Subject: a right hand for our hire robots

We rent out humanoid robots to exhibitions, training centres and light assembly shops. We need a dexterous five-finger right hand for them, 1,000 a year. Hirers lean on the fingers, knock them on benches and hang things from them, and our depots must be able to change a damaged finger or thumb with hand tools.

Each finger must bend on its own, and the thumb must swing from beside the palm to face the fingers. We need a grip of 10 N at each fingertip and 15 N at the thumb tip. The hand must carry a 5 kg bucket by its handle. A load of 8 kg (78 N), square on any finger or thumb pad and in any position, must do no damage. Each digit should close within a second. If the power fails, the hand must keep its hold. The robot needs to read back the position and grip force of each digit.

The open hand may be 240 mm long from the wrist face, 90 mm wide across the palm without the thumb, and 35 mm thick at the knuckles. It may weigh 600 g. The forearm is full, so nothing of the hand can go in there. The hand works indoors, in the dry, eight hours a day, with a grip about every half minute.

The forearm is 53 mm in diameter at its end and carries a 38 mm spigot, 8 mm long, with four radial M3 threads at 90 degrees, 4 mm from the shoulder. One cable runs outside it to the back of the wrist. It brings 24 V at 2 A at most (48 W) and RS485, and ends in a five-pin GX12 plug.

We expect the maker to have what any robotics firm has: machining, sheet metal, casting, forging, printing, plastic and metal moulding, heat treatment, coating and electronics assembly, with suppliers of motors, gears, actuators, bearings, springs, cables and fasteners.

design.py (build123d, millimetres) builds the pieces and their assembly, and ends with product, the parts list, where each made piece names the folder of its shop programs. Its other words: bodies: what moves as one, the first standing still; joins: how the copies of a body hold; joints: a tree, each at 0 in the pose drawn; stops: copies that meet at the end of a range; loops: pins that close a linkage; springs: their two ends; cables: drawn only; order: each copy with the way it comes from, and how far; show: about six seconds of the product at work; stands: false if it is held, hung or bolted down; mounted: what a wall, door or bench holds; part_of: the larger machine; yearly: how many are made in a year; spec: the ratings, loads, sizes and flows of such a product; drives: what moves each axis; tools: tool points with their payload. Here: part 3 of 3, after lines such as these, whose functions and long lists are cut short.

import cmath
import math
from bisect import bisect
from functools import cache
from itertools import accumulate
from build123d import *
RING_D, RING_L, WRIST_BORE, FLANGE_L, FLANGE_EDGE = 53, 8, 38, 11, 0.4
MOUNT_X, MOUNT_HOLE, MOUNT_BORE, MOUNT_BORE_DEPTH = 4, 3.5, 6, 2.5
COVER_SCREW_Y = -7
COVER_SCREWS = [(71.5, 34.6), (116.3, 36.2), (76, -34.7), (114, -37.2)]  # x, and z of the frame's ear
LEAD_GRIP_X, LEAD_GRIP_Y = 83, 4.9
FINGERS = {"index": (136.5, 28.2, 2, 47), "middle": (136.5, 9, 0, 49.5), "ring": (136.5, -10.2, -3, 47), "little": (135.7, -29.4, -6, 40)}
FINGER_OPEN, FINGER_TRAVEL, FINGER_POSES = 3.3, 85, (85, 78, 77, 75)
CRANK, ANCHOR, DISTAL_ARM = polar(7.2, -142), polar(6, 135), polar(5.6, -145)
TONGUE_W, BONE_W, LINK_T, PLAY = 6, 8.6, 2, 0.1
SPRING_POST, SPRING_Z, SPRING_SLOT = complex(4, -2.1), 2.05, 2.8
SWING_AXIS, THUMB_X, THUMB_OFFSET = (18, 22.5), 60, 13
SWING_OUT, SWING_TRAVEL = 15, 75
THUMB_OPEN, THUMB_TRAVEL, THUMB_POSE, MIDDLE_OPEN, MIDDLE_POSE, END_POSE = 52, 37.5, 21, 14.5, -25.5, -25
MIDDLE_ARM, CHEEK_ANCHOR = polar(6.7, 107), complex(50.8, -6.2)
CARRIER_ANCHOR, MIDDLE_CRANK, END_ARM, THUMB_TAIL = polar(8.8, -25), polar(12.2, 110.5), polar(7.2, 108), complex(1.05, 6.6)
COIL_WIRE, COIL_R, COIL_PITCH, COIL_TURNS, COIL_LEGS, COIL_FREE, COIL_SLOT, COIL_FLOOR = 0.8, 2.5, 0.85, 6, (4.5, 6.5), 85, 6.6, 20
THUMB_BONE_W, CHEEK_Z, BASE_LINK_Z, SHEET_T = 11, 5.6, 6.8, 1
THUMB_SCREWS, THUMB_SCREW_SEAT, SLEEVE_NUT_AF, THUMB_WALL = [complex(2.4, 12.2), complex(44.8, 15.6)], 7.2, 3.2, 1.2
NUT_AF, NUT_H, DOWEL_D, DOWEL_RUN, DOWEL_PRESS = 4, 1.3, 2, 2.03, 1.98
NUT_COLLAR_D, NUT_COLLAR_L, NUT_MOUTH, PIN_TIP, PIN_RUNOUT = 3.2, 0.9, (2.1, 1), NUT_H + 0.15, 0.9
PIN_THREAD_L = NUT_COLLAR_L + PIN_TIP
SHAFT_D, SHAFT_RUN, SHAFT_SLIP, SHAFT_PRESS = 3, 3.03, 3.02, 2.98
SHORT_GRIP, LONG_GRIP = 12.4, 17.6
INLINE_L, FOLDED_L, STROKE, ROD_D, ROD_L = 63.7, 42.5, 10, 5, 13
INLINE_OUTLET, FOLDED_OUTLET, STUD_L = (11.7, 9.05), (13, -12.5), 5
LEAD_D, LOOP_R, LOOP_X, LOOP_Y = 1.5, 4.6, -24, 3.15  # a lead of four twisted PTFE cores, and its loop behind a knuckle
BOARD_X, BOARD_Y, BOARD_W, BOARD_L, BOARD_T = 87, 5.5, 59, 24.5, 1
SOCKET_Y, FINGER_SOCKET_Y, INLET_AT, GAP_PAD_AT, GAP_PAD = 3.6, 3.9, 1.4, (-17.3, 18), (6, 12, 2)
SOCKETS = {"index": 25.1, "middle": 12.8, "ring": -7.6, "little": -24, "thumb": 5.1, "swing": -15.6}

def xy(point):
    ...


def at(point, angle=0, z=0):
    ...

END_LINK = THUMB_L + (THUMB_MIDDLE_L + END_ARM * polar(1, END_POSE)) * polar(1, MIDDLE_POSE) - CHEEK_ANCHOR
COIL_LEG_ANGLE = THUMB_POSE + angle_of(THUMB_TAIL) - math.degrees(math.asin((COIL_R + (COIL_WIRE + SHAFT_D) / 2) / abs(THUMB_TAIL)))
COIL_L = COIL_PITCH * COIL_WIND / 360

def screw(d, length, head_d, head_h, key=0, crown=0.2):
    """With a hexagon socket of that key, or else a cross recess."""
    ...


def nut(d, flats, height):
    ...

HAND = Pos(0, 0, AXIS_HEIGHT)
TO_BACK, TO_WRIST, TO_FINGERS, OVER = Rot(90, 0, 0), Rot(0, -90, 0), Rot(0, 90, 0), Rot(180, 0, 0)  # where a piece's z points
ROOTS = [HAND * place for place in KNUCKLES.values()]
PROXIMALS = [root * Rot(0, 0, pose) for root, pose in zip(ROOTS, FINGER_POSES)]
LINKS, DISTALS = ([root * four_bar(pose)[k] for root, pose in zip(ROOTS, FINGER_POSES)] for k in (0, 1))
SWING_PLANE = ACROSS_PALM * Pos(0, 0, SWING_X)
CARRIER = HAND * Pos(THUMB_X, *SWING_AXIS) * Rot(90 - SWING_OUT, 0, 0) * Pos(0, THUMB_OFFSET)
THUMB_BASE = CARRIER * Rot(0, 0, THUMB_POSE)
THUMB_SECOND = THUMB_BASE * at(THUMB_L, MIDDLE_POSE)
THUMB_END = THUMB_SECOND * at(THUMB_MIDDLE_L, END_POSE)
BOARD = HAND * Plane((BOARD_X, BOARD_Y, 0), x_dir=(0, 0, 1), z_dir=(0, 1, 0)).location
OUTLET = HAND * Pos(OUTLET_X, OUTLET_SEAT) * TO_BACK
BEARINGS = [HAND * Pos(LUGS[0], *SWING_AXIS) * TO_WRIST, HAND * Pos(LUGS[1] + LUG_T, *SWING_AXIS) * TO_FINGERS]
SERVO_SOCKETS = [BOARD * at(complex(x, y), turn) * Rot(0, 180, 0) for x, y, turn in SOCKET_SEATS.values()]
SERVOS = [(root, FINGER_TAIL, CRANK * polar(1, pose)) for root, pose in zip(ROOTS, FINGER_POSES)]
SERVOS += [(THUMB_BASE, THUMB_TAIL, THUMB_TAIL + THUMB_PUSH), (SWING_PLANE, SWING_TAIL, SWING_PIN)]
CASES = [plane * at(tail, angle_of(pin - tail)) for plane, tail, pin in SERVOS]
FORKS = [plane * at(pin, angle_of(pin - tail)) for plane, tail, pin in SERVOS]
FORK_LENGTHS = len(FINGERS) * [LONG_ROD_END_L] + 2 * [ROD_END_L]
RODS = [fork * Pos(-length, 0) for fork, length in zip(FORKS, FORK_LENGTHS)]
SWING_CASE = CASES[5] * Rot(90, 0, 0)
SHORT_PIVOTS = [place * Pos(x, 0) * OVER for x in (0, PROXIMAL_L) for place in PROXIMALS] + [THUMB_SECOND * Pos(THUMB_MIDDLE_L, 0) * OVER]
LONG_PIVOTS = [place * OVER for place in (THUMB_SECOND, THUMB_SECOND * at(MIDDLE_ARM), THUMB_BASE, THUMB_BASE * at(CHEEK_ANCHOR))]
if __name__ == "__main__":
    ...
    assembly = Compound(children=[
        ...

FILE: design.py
        *[HAND * Pos(x, COVER_SCREW_Y) * Rot(180 * (z < 0), 0, 0) * Pos(0, 0, abs(z) + 1) * screw(1.6, 3, 3.2, 1.3, 0, 0.7) for x, z in COVER_SCREWS],  # Cover screw
        *[THUMB_BASE * at(centre, z=THUMB_SCREW_SEAT) * screw(1.6, 16, 3.2, 1.3, 0, 0.7) for centre in THUMB_SCREWS],  # Sleeve screw
        *[THUMB_BASE * at(centre, z=-THUMB_SCREW_SEAT) * OVER * nut(1.6, SLEEVE_NUT_AF, 1.3) for centre in THUMB_SCREWS],  # Sleeve nut
        *[HAND * Rot(angle, 0, 0) * Pos(MOUNT_X, 0, RING_D / 2 - MOUNT_BORE_DEPTH) * screw(3, 10, 5.5, 3, 2.5) for angle in range(0, 360, 90)],  # Mounting screw
    ])


# ---------------------------------------------------------------- the product

def spot(place, *point):
    return [round(v, 4) for v in (place * Pos(*point)).position]


def way(place, *direction):
    return [round(v, 6) for v in (place * Pos(*direction)).position - place.position]


def copies(piece, *numbers):
    return [f"{piece}-{n}" for n in numbers]


def put(names, place, direction, travel):
    return {"put": names if isinstance(names, list) else [names], "from": way(place, *direction), "travel": travel}


def hinge(name, on, moves, place, **more):
    return {"name": name, "type": "hinge", "on": on, "moves": moves, "at": spot(place), "axis": way(place, 0, 0, 1), **more}


def loop(first, second, place):
    return {"between": [first, second], "at": spot(place), "axis": way(place, 0, 0, 1)}


def drive(joint, servo, n, data, stroke, travel):
    """What a servo gives at its joint, by the mean lever over the joint's travel."""
    lever, (rated, stall, speed) = stroke / math.radians(travel) / 1000, data
    return {"joint": joint, "by": [f"{servo}-{n}", f"{servo} rod-{n}"], "rated": round(rated * lever, 2), "peak": round(stall * lever, 2),
            "speed": round(speed * travel / stroke)}


def made(material, finish, *names):
    return {name: {"folder": name.lower().replace(" ", "_"), "material": material, "finish": finish} for name in names}


def hardened_dowel(d, length, grams):
    return {"bought": f"hardened dowel pin {d} m6 x {length}, steel, ISO 8734", "material": "hardened steel, 60 HRC", "finish": "ground steel", "grams": grams}


def thread(d, pitch, start, end, male=False):
    return {"male": male, "d": d, "pitch": pitch, "from": start, "to": end}


def passes(body, place, point, direction):
    return [body, spot(place, *point), way(place, *direction)]


PX, MX, PY, MY, PZ, MZ = (1, 0, 0), (-1, 0, 0), (0, 1, 0), (0, -1, 0), (0, 0, 1), (0, 0, -1)
OPEN_HAND = {name: round(FINGER_OPEN - pose, 1) for name, pose in zip(FINGERS, FINGER_POSES)}
SHELLS = ["Distal shell-1", "Long distal shell-1", "Distal shell-2", "Short distal shell-1"]
TIPS = ["Finger tip-1", "Long finger tip-1", "Finger tip-2", "Short finger tip-1"]
SERVO_INSIDE = "coreless motor, planetary gearbox, self-locking lead screw, potentiometer, force cell, driver, spherical tail bearing"
INLINE_DATA, FOLDED_DATA = (70, 100, 18), (105, 150, 13)  # rated N, stall N and free mm/s of the maker's strongest grades
INLINE, FOLDED = (f"{kind} micro linear servo actuator, 8 V, stroke {STROKE}, {rated} N, {speed} mm/s: {SERVO_INSIDE}"
                  for kind, (rated, _, speed) in (("LAF10", INLINE_DATA), ("LASF10", FOLDED_DATA)))
ROD_THREAD = [thread(3, 0.5, [0, 0, 0], [-3, 0, 0])]

pieces = {
    **made("aluminium 6061-T6", "aluminium", "Wrist flange"),
    **made("aluminium 6061-T6", "black anodised aluminium", "Outlet ring"),
    **made("aluminium 7075-T6", "aluminium", "Palm frame", "Knuckle bracket", "Proximal bone", "Distal bone", "Thumb bracket", "Thumb carrier",
           "Thumb middle bone", "Thumb end bone"),
    **made("PC-ABS", "white plastic", "Neck", "Back cover", "Palm shell", "Proximal shell", "Distal shell", "Long distal shell", "Short distal shell", "Thumb middle shell"),
    **made("PC-ABS", "black plastic", "Outer thumb sleeve", "Inner thumb sleeve"),

    **made("rubber NBR", "black rubber", "Palm pad", "Finger sleeve", "Finger tip", "Long finger tip", "Short finger tip", "Thumb pad", "Thumb band", "Thumb tip"),
    **made("stainless steel 304", "stainless steel", "Rod end", "Long rod end"),
    **made("stainless spring steel 301", "stainless steel", "Finger link", "Swing lever", "Thumb cheek", "Thumb base link", "Thumb end link", "Tail strap"),
    **made("spring steel", "steel", "Index spring", "Finger spring", "Thumb spring"),
    **made("free-cutting steel 11SMnPb30", "nickel steel", "Pivot nut"),
    **made("alloy steel 42CrMo4", "nickel steel", "Short pivot pin", "Long pivot pin"),
    **made("hardened shaft steel", "steel", "Swing shaft"),
    **made("phosphor bronze", "bronze", "Long bush", "Short bush", "Spacer bush", "Crank bush", "Swing bush"),
    **made("FR4", "green plastic", "Main board"),
    "Finger servo": {"bought": INLINE, "material": "aluminium", "finish": "aluminium", "grams": 26.8},
    "Finger servo rod": {"bought": INLINE, "material": "stainless steel", "finish": "stainless steel", "grams": 2, "threads": ROD_THREAD},
    "Finger servo ball": {"bought": INLINE, "material": "steel", "finish": "steel", "grams": 0.2},
    "Thumb servo": {"bought": FOLDED, "material": "aluminium", "finish": "aluminium", "grams": 29.8},
    "Thumb servo rod": {"bought": FOLDED, "material": "stainless steel", "finish": "stainless steel", "grams": 2, "threads": ROD_THREAD},
    "Thumb servo ball": {"bought": FOLDED, "material": "steel", "finish": "steel", "grams": 0.2},
    "Wrist socket": {"bought": "GX aviation connector, 12 mm panel socket, 5 pins, 125 V, 3 A", "material": "zinc alloy", "finish": "blackened steel", "grams": 6.2,
                     "threads": [thread(12, 1, [0, 0, 0], [0, 0, 9.5], male=True)]},
    "Servo socket": {"bought": "Pico-EZmate keyed wire-to-board connector, 4 ways, 50 V, 2.5 A", "material": "LCP", "finish": "black plastic", "grams": 0.05},
    "Servo plug": {"bought": "Pico-EZmate keyed wire-to-board connector, 4 ways, 50 V, 2.5 A", "material": "LCP", "finish": "white plastic", "grams": 0.05},
    "Inlet socket": {"bought": "Pico-EZmate keyed wire-to-board connector, 5 ways, 50 V, 2.5 A", "material": "LCP", "finish": "black plastic", "grams": 0.06},
    "Inlet plug": {"bought": "Pico-EZmate keyed wire-to-board connector, 5 ways, 50 V, 2.5 A", "material": "LCP", "finish": "white plastic", "grams": 0.06},
    "Gap pad": {"bought": "self-adhesive thermal pad 12 x 6 x 2, 6 W/mK", "material": "silicone", "finish": "grey plastic", "grams": 0.3},
    "Rod stud": {"bought": "ISO4026 M3x5"},
    "Rod shim": {"bought": "precision shim ring 3 x 5 x 0.2, from a graded set", "material": "stainless steel", "finish": "stainless steel", "grams": 0.02},
    "Shaft screw": {"bought": "ISO4026 M2x4"},
    "Lever screw": {"bought": "ISO4026 M2x6"},
    "Spring post": {"bought": "slotted spring pin ISO 8752 1.5 x 8, heavy duty, 1.58 kN", "material": "spring steel", "finish": "blackened steel", "grams": 0.066,
                    "flexible": True},
    "Link pin": hardened_dowel(DOWEL_D, TONGUE_W, 0.15),
    "Anchor pin": hardened_dowel(DOWEL_D, 16, 0.39),
    "Tail pin": hardened_dowel(SHAFT_D, 16, 0.88),
    "Shaft clip": {"bought": "DIN6799 2.3", "flexible": True},
    "Flange dowel": {"bought": "ISO2338 3x8"},
    "Tail screw": {"bought": "ISO7380 M3x10"},
    "Strap screw": {"bought": "ISO7380 M3x10"},
    "Flange screw": {"bought": "ISO10642 M3x8"},
    "Knuckle screw": {"bought": "ISO4762 M2x10"},
    "Board screw": {"bought": "ISO4762 M2x5"},
    "Bracket screw": {"bought": "ISO4762 M2x10"},
    "Long bracket screw": {"bought": "ISO4762 M2x14"},
    "Shell screw": {"bought": "TAPPING 2.2x13"},
    "Cover screw": {"bought": "ISO7045 M1.6x3"},
    "Sleeve screw": {"bought": "ISO7045 M1.6x16"},
    "Sleeve nut": {"bought": "ISO4032 M1.6"},
    "Mounting screw": {"bought": "ISO4762 M3x10", "finish": "blackened steel", "hosted": True},
}
for name, grip in (("Short pivot pin", SHORT_GRIP), ("Long pivot pin", LONG_GRIP)):
    end = -grip - PIN_TIP
    pieces[name]["threads"] = [thread(2, 0.4, [0, 0, end + PIN_THREAD_L - PIN_RUNOUT], [0, 0, end], male=True)]
pieces["Pivot nut"]["threads"] = [thread(2, 0.4, [0, 0, 0], [0, 0, NUT_H + NUT_COLLAR_L - NUT_MOUTH[1]])]

bodies = {"palm": ["Palm frame-1"]}
joints, loops, drives, springs, stops = [], [], [], [], []
joins = [["Palm pad-1", "Palm shell-1", "glue"], ["Gap pad-1", "Main board-1", "glue"], ["Inlet socket-1", "Main board-1", "solder"]]
joins += [[socket, "Main board-1", "solder"] for socket in copies("Servo socket", *range(1, 7))]
joins += [[pin, "Palm frame-1", "press"] for pin in copies("Flange dowel", 1, 2)]
PINS = copies("Short pivot pin", *range(1, len(SHORT_PIVOTS) + 1)) + copies("Long pivot pin", *range(1, len(LONG_PIVOTS) + 1))
# Every screw in metal gets a thread lock that is safe on PC-ABS (cyanoacrylate, low strength).
joins += [[pin, f"Pivot nut-{n}", "glue"] for n, pin in enumerate(PINS, 1)]  # tightened on the shoulder to 0.1 N m and thread-locked, so they still unscrew


def add_servo(k, name, on, moves, case, rod, fork):
    """Servo k rocks on its tail, and its rod end closes the loop at the crank. Gives the steps that fit its rod end."""
    bodies[f"{name} servo"], bodies[f"{name} rod"] = [case], [rod, f"Rod stud-{k}", f"Rod shim-{k}", fork, f"Link pin-{k}"]
    joints.append(hinge(f"{name} rock", on, f"{name} servo", CASES[k - 1]))  # a spherical bearing, which the fork keeps in one plane
    _, tail, pin = SERVOS[k - 1]
    out = round(abs(pin - tail) - FORK_LENGTHS[k - 1] - (INLINE_L if k <= len(FINGERS) else FOLDED_L), 2)
    joints.append({"name": f"{name} stroke", "type": "slide", "on": f"{name} servo", "moves": f"{name} rod", "at": spot(RODS[k - 1]),
                   "axis": way(RODS[k - 1], *PX), "range": [-out, STROKE - out]})
    loops.append(loop(f"{name} rod", moves, FORKS[k - 1]))
    joins.extend([[f"Link pin-{k}", fork, "press"], [f"Rod stud-{k}", rod, "glue"], [fork, f"Rod stud-{k}", "glue"]])  # tightened to 0.4 N m and thread-locked
    return [{"put": [case, rod, rod.replace("rod", "ball")]}, *(put(copy, RODS[k - 1], PX, 8) for copy in (f"Rod stud-{k}", f"Rod shim-{k}", fork))]


finger_steps = []
for n, (name, root, first, second, shell, tip) in enumerate(zip(FINGERS, ROOTS, PROXIMALS, DISTALS, SHELLS, TIPS), 1):
    bodies[f"{name} proximal"] = [f"Proximal bone-{n}", f"Proximal shell-{n}", f"Finger sleeve-{n}", f"Short pivot pin-{n}", f"Pivot nut-{n}"]
    pair = copies("Index spring", 1, 2) if n == 1 else copies("Finger spring", 2 * n - 3, 2 * n - 2)
    bodies[f"{name} proximal"] += [f"Short pivot pin-{n + 4}", f"Pivot nut-{n + 4}", f"Crank bush-{n}", f"Spring post-{n}", *pair]
    springs += [{"copy": copy, "from": [f"{name} proximal", spot(first, *xy(SPRING_POST), z)], "to": [f"{name} distal", spot(second, *xy(DISTAL_ARM), z)]}
                for copy, z in zip(pair, (SPRING_Z, -SPRING_Z))]
    bodies[f"{name} distal"] = [f"Distal bone-{n}", shell, tip, f"Long bush-{n + 4}", f"Link pin-{n + 10}"]
    bodies[f"{name} link"] = [f"Finger link-{n}"]
    joints += [hinge(name, "palm", f"{name} proximal", root, range=[OPEN_HAND[name], OPEN_HAND[name] + FINGER_TRAVEL]),
               hinge(f"{name} middle joint", f"{name} proximal", f"{name} distal", second),
               hinge(f"{name} link", "palm", f"{name} link", root * at(ANCHOR))]
    loops.append(loop(f"{name} link", f"{name} distal", second * at(DISTAL_ARM)))
    stops.append({"joint": name, "at": OPEN_HAND[name], "between": [f"Proximal bone-{n}", f"Knuckle bracket-{n}"]})
    joins += [[f"Long bush-{n}", f"Knuckle bracket-{n}", "press"], [f"Link pin-{n + 6}", f"Knuckle bracket-{n}", "press"],
              [f"Long bush-{n + 4}", f"Distal bone-{n}", "press"], [f"Link pin-{n + 10}", f"Distal bone-{n}", "press"],
              [f"Crank bush-{n}", f"Proximal bone-{n}", "press"], [f"Spring post-{n}", f"Proximal bone-{n}", "press"],
              [f"Finger sleeve-{n}", f"Proximal shell-{n}", "glue"], [shell, f"Distal bone-{n}", "glue"], [tip, shell, "glue"]]
    drives.append(drive(name, "Finger servo", n, INLINE_DATA, 9.65, FINGER_TRAVEL))  # the lever runs from 4.6 to 7.2 and turns both joints
    finger_steps += [
        {"group": f"{name} bone", "steps": [{"put": [f"Proximal bone-{n}"]}, put(f"Crank bush-{n}", root, PZ, 8)]},
        {"group": f"{name} drive", "steps": add_servo(n, name, "palm", f"{name} proximal", f"Finger servo-{n}", f"Finger servo rod-{n}", f"Long rod end-{n}") + [
            put(f"@{name} bone", root, PX, 15), put(f"Link pin-{n}", root, PZ, 12)]},
        {"group": f"{name} shell", "steps": [
            {"put": [f"Proximal shell-{n}"]}, put(f"Finger sleeve-{n}", first, PX, 40), put(copies("Pivot nut", n, n + 4), root, PZ, 6)]},
        {"group": f"{name} end bone", "steps": [{"put": [f"Distal bone-{n}"]}, put(f"Long bush-{n + 4}", root, MZ, 10)]},
        {"group": f"{name} tip", "steps": [{"put": [shell]}, put(tip, second, PX, 45)]},
        {"group": f"{name} finger", "steps": [
            {"put": [f"Knuckle bracket-{n}"]}, put(f"Long bush-{n}", root, MZ, 10), put(f"Finger link-{n}", root, PY, 12), put(f"Link pin-{n + 6}", root, PZ, 10),
            put(f"@{name} drive", first, MX, 45), put(pair, first, PX, 36), put(f"Spring post-{n}", root, PZ, 12),
            put(f"@{name} shell", first, PX, 50), put(f"Short pivot pin-{n}", root, MZ, 20),
            put(f"@{name} end bone", first, PX, 20), put(f"Link pin-{n + 10}", root, PZ, 14), put(f"Short pivot pin-{n + 4}", root, MZ, 20),
            put(f"@{name} tip", second, PX, 30)]},
        put(f"Servo plug-{n}", BOARD, MZ, 15),
        {"put": [f"@{name} finger"], "path": [way(root, 0, -4.5, 0), way(root, 72, 0, 0)]},
        *(put(copies("Knuckle screw", k - 1, k), HAND, MY, 20) for k in (4 * n - 2, 4 * n))]

bodies |= {
    "thumb carrier": ["Thumb carrier-1", "Swing lever-1", "Swing shaft-1", "Anchor pin-1", "Shaft screw-1", "Lever screw-1", "Thumb spring-1",
                      *copies("Spacer bush", 3, 4), *copies("Shaft clip", 1, 2)],
    "thumb base": [*copies("Thumb cheek", 1, 2), "Outer thumb sleeve-1", "Inner thumb sleeve-1", "Thumb pad-1", "Tail pin-1", "Thumb servo ball-1",
                   *copies("Short bush", 1, 2), *copies("Long pivot pin", 3, 4), *copies("Pivot nut", 12, 13), *copies("Sleeve screw", 1, 2),
                   *copies("Sleeve nut", 1, 2), *copies("Spacer bush", 1, 2)],
    "thumb middle": ["Thumb middle bone-1", "Thumb middle shell-1", "Thumb band-1", *copies("Long pivot pin", 1, 2), "Short pivot pin-9",
                     *copies("Pivot nut", 9, 10, 11), "Crank bush-5"],
    "thumb end": ["Thumb end bone-1", "Thumb tip-1", "Long bush-9", "Link pin-15"],
    "thumb outer link": ["Thumb base link-1"], "thumb inner link": ["Thumb base link-2"], "thumb end link": ["Thumb end link-1"]}
joints += [
    hinge("thumb swing", "palm", "thumb carrier", SWING_PLANE * Pos(*SWING_AXIS) * OVER, range=[0, SWING_TRAVEL]),
    hinge("thumb bend", "thumb carrier", "thumb base", CARRIER * OVER, range=[THUMB_POSE - THUMB_OPEN + end for end in (0, THUMB_TRAVEL)]),
    hinge("thumb middle joint", "thumb base", "thumb middle", THUMB_SECOND * OVER),
    hinge("thumb end joint", "thumb middle", "thumb end", THUMB_END * OVER),
    hinge("thumb end link", "thumb base", "thumb end link", THUMB_BASE * at(CHEEK_ANCHOR))]
stops += [{"joint": "thumb swing", "at": end, "between": ["Thumb carrier-1", "Thumb bracket-1"]} for end in (0, SWING_TRAVEL)]
stops.append({"joint": "thumb bend", "at": THUMB_POSE - THUMB_OPEN, "between": ["Long pivot pin-2", "Thumb cheek-1"]})
springs.append({"copy": "Thumb spring-1", "from": ["thumb carrier", spot(CARRIER * at(0j, COIL_FLOOR), COIL_LEGS[0], -COIL_R, -COIL_L / 2)],
                "to": ["thumb base", spot(CARRIER * at(0j, COIL_LEG_ANGLE), COIL_LEGS[1], COIL_R, COIL_L / 2)]})
loops.append(loop("thumb end link", "thumb end", THUMB_END * at(END_ARM)))
for name, z in (("thumb outer link", BASE_LINK_Z + SHEET_T / 2), ("thumb inner link", -BASE_LINK_Z - SHEET_T / 2)):
    joints.append(hinge(name, "thumb carrier", name, CARRIER * at(CARRIER_ANCHOR, z=z)))
    loops.append(loop(name, "thumb middle", THUMB_SECOND * at(MIDDLE_ARM, z=z)))
joins += [[a, b, "press"] for a, b in (("Anchor pin-1", "Thumb carrier-1"), ("Long bush-9", "Thumb end bone-1"), ("Link pin-15", "Thumb end bone-1"),
                                       ("Crank bush-5", "Thumb middle bone-1"))]
for n in (1, 2):
    joins += [[f"Swing bush-{n}", "Thumb bracket-1", "press"], [f"Shaft clip-{n}", "Swing shaft-1", "snap"], [f"Spacer bush-{n}", f"Thumb cheek-{n}", "press"],
              [f"Spacer bush-{n + 2}", "Thumb carrier-1", "press"], [f"Short bush-{n}", f"Thumb cheek-{n}", "press"], ["Tail pin-1", f"Thumb cheek-{n}", "press"]]
joins += [["Thumb pad-1", f"{half} thumb sleeve-1", "glue"] for half in ("Outer", "Inner")]  # renewed when the sleeve is opened
joins += [["Thumb band-1", "Thumb middle shell-1", "glue"], ["Thumb tip-1", "Thumb end bone-1", "glue"]]
# At stall the thumb's tip presses 13 N open and 15.5 N closed. From the side it holds 20 N in a pinch, but only 10 N when open.
drives += [drive("thumb bend", "Thumb servo", 1, FOLDED_DATA, 9.85, THUMB_TRAVEL),  # turns all three joints
           drive("thumb swing", "Thumb servo", 2, FOLDED_DATA, 9.65, SWING_TRAVEL)]  # the lever runs from 5.7 to 8

# Each plug is on its lead. The inlet's is drawn ahead through the neck, and its lead lies in the stem's channel as the neck goes on.
# A finger's goes in while the finger stands drawn forward, which bares its socket. The far loops of a finger's springs are held on
# a short slave pin, which the link pin pushes out
order = [
    {"put": ["Palm frame-1"]},
    put(copies("Flange dowel", 1, 2), HAND, MX, 12),
    {"group": "neck", "steps": [{"put": ["Neck-1"]}, {"put": ["Wrist socket-1"], "path": [[0, 12, 0], [-40, 0, 0]]}, put("Outlet ring-1", HAND, MY, 15)]},
    put("@neck", HAND, MX, 45), put("Wrist flange-1", HAND, MX, 20), put(copies("Flange screw", 1, 2, 3, 4), HAND, MX, 20),
    {"group": "bracket", "steps": [{"put": ["Thumb bracket-1"]}, *(put(f"Swing bush-{n}", place, PZ, 8) for n, place in enumerate(BEARINGS, 1))]},
    put("@bracket", HAND, PY, 20), put([*copies("Bracket screw", 1, 2), "Long bracket screw-1"], HAND, MY, 20),
    {"group": "swing drive", "steps": add_servo(6, "swing", "palm", "thumb carrier", "Thumb servo-2", "Thumb servo rod-2", "Rod end-2") + [
        put("Swing lever-1", HAND, PZ, 15), put("Link pin-6", HAND, PX, 10)]},
    put("@swing drive", HAND, PY, 30), put("Tail screw-5", HAND, PY, 15),
    {"group": "board", "steps": [{"put": ["Main board-1"]}, put("Inlet socket-1", BOARD, PZ, 6), put(copies("Servo socket", *range(1, 7)), BOARD, MZ, 6),
                                 put("Gap pad-1", BOARD, MZ, 5), put("Servo plug-6", BOARD, MZ, 6)]},
    put("@board", HAND, PY, 20), put(copies("Board screw", 1, 2, 3), HAND, PY, 15),
    put("Inlet plug-1", BOARD, PZ, 10), put("Palm shell-1", HAND, PY, 40), put(copies("Shell screw", 1, 2, 3, 4), HAND, MY, 20), put("Palm pad-1", HAND, PY, 25),
    {"group": "thumb bone", "steps": [{"put": ["Thumb middle bone-1"]}, put("Crank bush-5", CARRIER, PZ, 8)]},
    {"group": "thumb drive", "steps": add_servo(5, "thumb", "thumb base", "thumb middle", "Thumb servo-1", "Thumb servo rod-1", "Rod end-1") + [
        put("@thumb bone", CASES[4], PX, 15), put("Link pin-5", CARRIER, PZ, 12)]},
    {"group": "carrier", "steps": [{"put": ["Thumb carrier-1"]}, put("Anchor pin-1", CARRIER, PZ, 20), put("Thumb spring-1", CARRIER, PY, 10),
                                   put("Spacer bush-3", CARRIER, PZ, 8), put("Spacer bush-4", CARRIER, MZ, 8)]},
    {"group": "outer cheek", "steps": [{"put": ["Thumb cheek-1"]}, put(["Short bush-1", "Spacer bush-1"], CARRIER, PZ, 8)]},
    {"group": "thumb shell", "steps": [{"put": ["Thumb middle shell-1"]}, put("Thumb band-1", THUMB_SECOND, PX, 30),
                                       put(copies("Pivot nut", 9, 10, 11), CARRIER, PZ, 6)]},
    {"group": "thumb tip", "steps": [{"put": ["Thumb end bone-1"]}, put("Long bush-9", CARRIER, MZ, 10), put("Thumb end link-1", THUMB_SECOND, MX, 12),
                                     put("Link pin-15", CARRIER, PZ, 10), put("Thumb tip-1", THUMB_END, (1, -0.3, 0), 30)]},
    {"group": "thumb", "steps": [
        {"put": ["Thumb cheek-2"]}, put(["Short bush-2", "Spacer bush-2"], CARRIER, MZ, 8), put("Tail pin-1", CARRIER, PZ, 10), put("@thumb drive", CARRIER, PZ, 25),
        put("@carrier", CARRIER, PZ, 20), put("@outer cheek", CARRIER, PZ, 10),
        put("Thumb base link-1", CARRIER, PZ, 8), put("Thumb base link-2", CARRIER, MZ, 8),
        put("@thumb shell", THUMB_SECOND, PX, 45), put(copies("Long pivot pin", 1, 2), CARRIER, MZ, 25),
        put("@thumb tip", THUMB_BASE, (*xy(END_LINK / abs(END_LINK)), 0), 40), put("Short pivot pin-9", CARRIER, MZ, 20),
        put("Inner thumb sleeve-1", CARRIER, MZ, 20), put("Outer thumb sleeve-1", CARRIER, PZ, 20), put(copies("Pivot nut", 12, 13), CARRIER, PZ, 6),
        put(copies("Long pivot pin", 3, 4), CARRIER, MZ, 25), put(copies("Sleeve nut", 1, 2), CARRIER, MZ, 6),
        put(copies("Sleeve screw", 1, 2), CARRIER, PZ, 20), put("Thumb pad-1", THUMB_BASE, MY, 25)]},
    put("@thumb", CARRIER, PY, 40), put("Swing shaft-1", HAND, PX, 23), put(copies("Shaft clip", 1, 2), HAND, PY, 8),
    put(["Shaft screw-1", "Lever screw-1"], CARRIER, MZ, 8), put("Servo plug-5", BOARD, MZ, 15),
    *finger_steps,
    put("Tail strap-1", HAND, MY, 15), put(copies("Strap screw", 1, 2) + copies("Tail screw", 1, 2, 3, 4), HAND, MY, 20),
    put("Back cover-1", HAND, MY, 30), put(copies("Cover screw", 1, 2), HAND, PZ, 8), put(copies("Cover screw", 3, 4), HAND, MZ, 8),
    *(put(f"Mounting screw-{n}", Rot(90 * (n - 1), 0, 0), PZ, 14) for n in range(1, 5)),
]

# Rails: 24 V, 2 A from the host by the wrist socket and the inlet lead, with RS485 A and B; 8 V, 5 A from the board's
# step-down converter for the servos; 3.3 V, 50 mA from its regulator for controller and transceiver.
# Each servo has its own driver, potentiometer and force cell; one four-core lead (8 V, ground, TX, RX; 2 A peak) joins it to
# its socket. The controller shares the 5 A out by the current limit of each servo's driver: two may stall at once. A fist is
# tightened two digits at a time, whose lead screws then hold without current. It watches the 8 V, and a diode and capacitor carry it through a dip.
# There is no brake or stop button: the host cuts the 24 V, and the lead screws keep the grip.
INLET_D, PLUG_X = 2.1, BOARD_X + SOCKET_Y - 3
# The thumb's lead slides freely past the swing axis, out of a loose turn in the palm that pays out 9 as the thumb opens
THUMB_LOOP = [((76.8, 14.1, 7.1), (0.3, 0.2, -1)), ((85, 13.4, -5), (0.1, -0.15, -1)), ((77.2, 10.6, -13), (-1, -0.2, 0)), ((69.2, 7.6, -4.5), (0, -0.2, 1))]


def lead(socket_z, *points, d=LEAD_D, plug_y=BOARD_Y - 1.2):
    return {"d": d, "finish": "black rubber", "through": [*points, passes("palm", HAND, (PLUG_X, plug_y, socket_z), PX)]}


def finger_lead(name, case, root, socket, side):
    """Runs forward under its servo and turns back to the plug. The loop rolls out as the finger is drawn forward, which bares the socket."""
    turn = [(-18, -1, 1, 0), (0, -1, 1, 0), (LOOP_R, 0, 0, 1), (0, 1, -1, 0)]
    return {"d": LEAD_D, "finish": "black rubber", "through": [
        passes(f"{name} servo", case, (*INLINE_OUTLET, 0), PX),
        *(passes("palm", root, (LOOP_X + x, LOOP_Y + min(x, 0) / 40, z * side * LOOP_R), (dx, 0, dz * side)) for x, z, dx, dz in turn),
        passes("palm", socket, (0, -3, 1.1), PY)]}


cables = [finger_lead(*row) for row in zip(FINGERS, CASES, ROOTS, SERVO_SOCKETS, (-1, 1, 1, 1))] + [
    lead(SOCKETS["thumb"], passes("thumb servo", CASES[4], (*FOLDED_OUTLET, 0), MX), passes("thumb carrier", CARRIER, (12.4, -7, 0.8), (0.2, -1, 0.2)),
         *(passes("palm", HAND, *point) for point in THUMB_LOOP), passes("palm", HAND, (LEAD_GRIP_X, LEAD_GRIP_Y, SOCKETS["thumb"]), PX)),
    lead(SOCKETS["swing"], passes("swing servo", SWING_CASE, (*FOLDED_OUTLET, 0), MX), passes("palm", HAND, (60, 15.4, -26), (1, 0.15, 0))),
    lead(INLET_AT, passes("palm", OUTLET, (0, 0, -12), MZ), passes("palm", HAND, (40, 2.2, INLET_AT), PX), passes("palm", HAND, (72, 2.2, INLET_AT), PX),
         d=INLET_D, plug_y=BOARD_Y + BOARD_T + 1.2)]  # its five cores fan out and are soldered into the wrist socket's cups

FINGERTIP, THUMBTIP = spot(DISTALS[0], FINGERS["index"][3] - 6, 6.8, 0), spot(THUMB_END, 18, -9, 0)

product = {
    "name": "Dexterous five-finger robot hand",
    "yearly": 1000,
    "pieces": pieces, "bodies": bodies, "joins": joins, "joints": joints, "stops": stops, "loops": loops, "springs": springs, "drives": drives,
    "cables": cables, "order": order,
    "tools": [{"on": "Finger tip-1", "at": FINGERTIP, "payload_kg": 1},  # a grip force of 10 N
              {"on": "Thumb tip-1", "at": THUMBTIP, "payload_kg": 1.5},  # a grip force of 15 N in the thumb's bending plane
              {"on": "Finger sleeve-2", "at": spot(PROXIMALS[1], 15, 7.7, 0), "payload_kg": 5}],  # a bucket, whose handle lies in all four hooked fingers
    "show": [
        {"move": {**OPEN_HAND, "thumb bend": THUMB_POSE - THUMB_OPEN}, "seconds": 1},
        {"move": {"thumb swing": 68}, "seconds": 0.9},
        {"move": {"index": -38.1, "middle": -42, "thumb bend": -11}, "seconds": 0.8},
        {"move": {"ring": 0, "little": 0}, "seconds": 0.8},
        {"move": {**OPEN_HAND, "thumb bend": THUMB_POSE - THUMB_OPEN}, "seconds": 0.9},
        {"move": {"thumb swing": 0}, "seconds": 0.8},
        {"move": {**dict.fromkeys(FINGERS, 0), "thumb bend": 0}, "seconds": 1}],
    "stands": False, "mounted": ["Wrist flange-1"], "part_of": "robot arm",
    "spec": {"grams": 540, "volts": 24, "watts": 48, "loads": [
        *({"on": "Finger tip-1", "newtons": newtons, "way": way(DISTALS[0], *MY), "at": FINGERTIP} for newtons in (10, 78)),
        *({"on": "Thumb tip-1", "newtons": newtons, "way": way(THUMB_END, *PY), "at": THUMBTIP} for newtons in (15, 78))]},
}
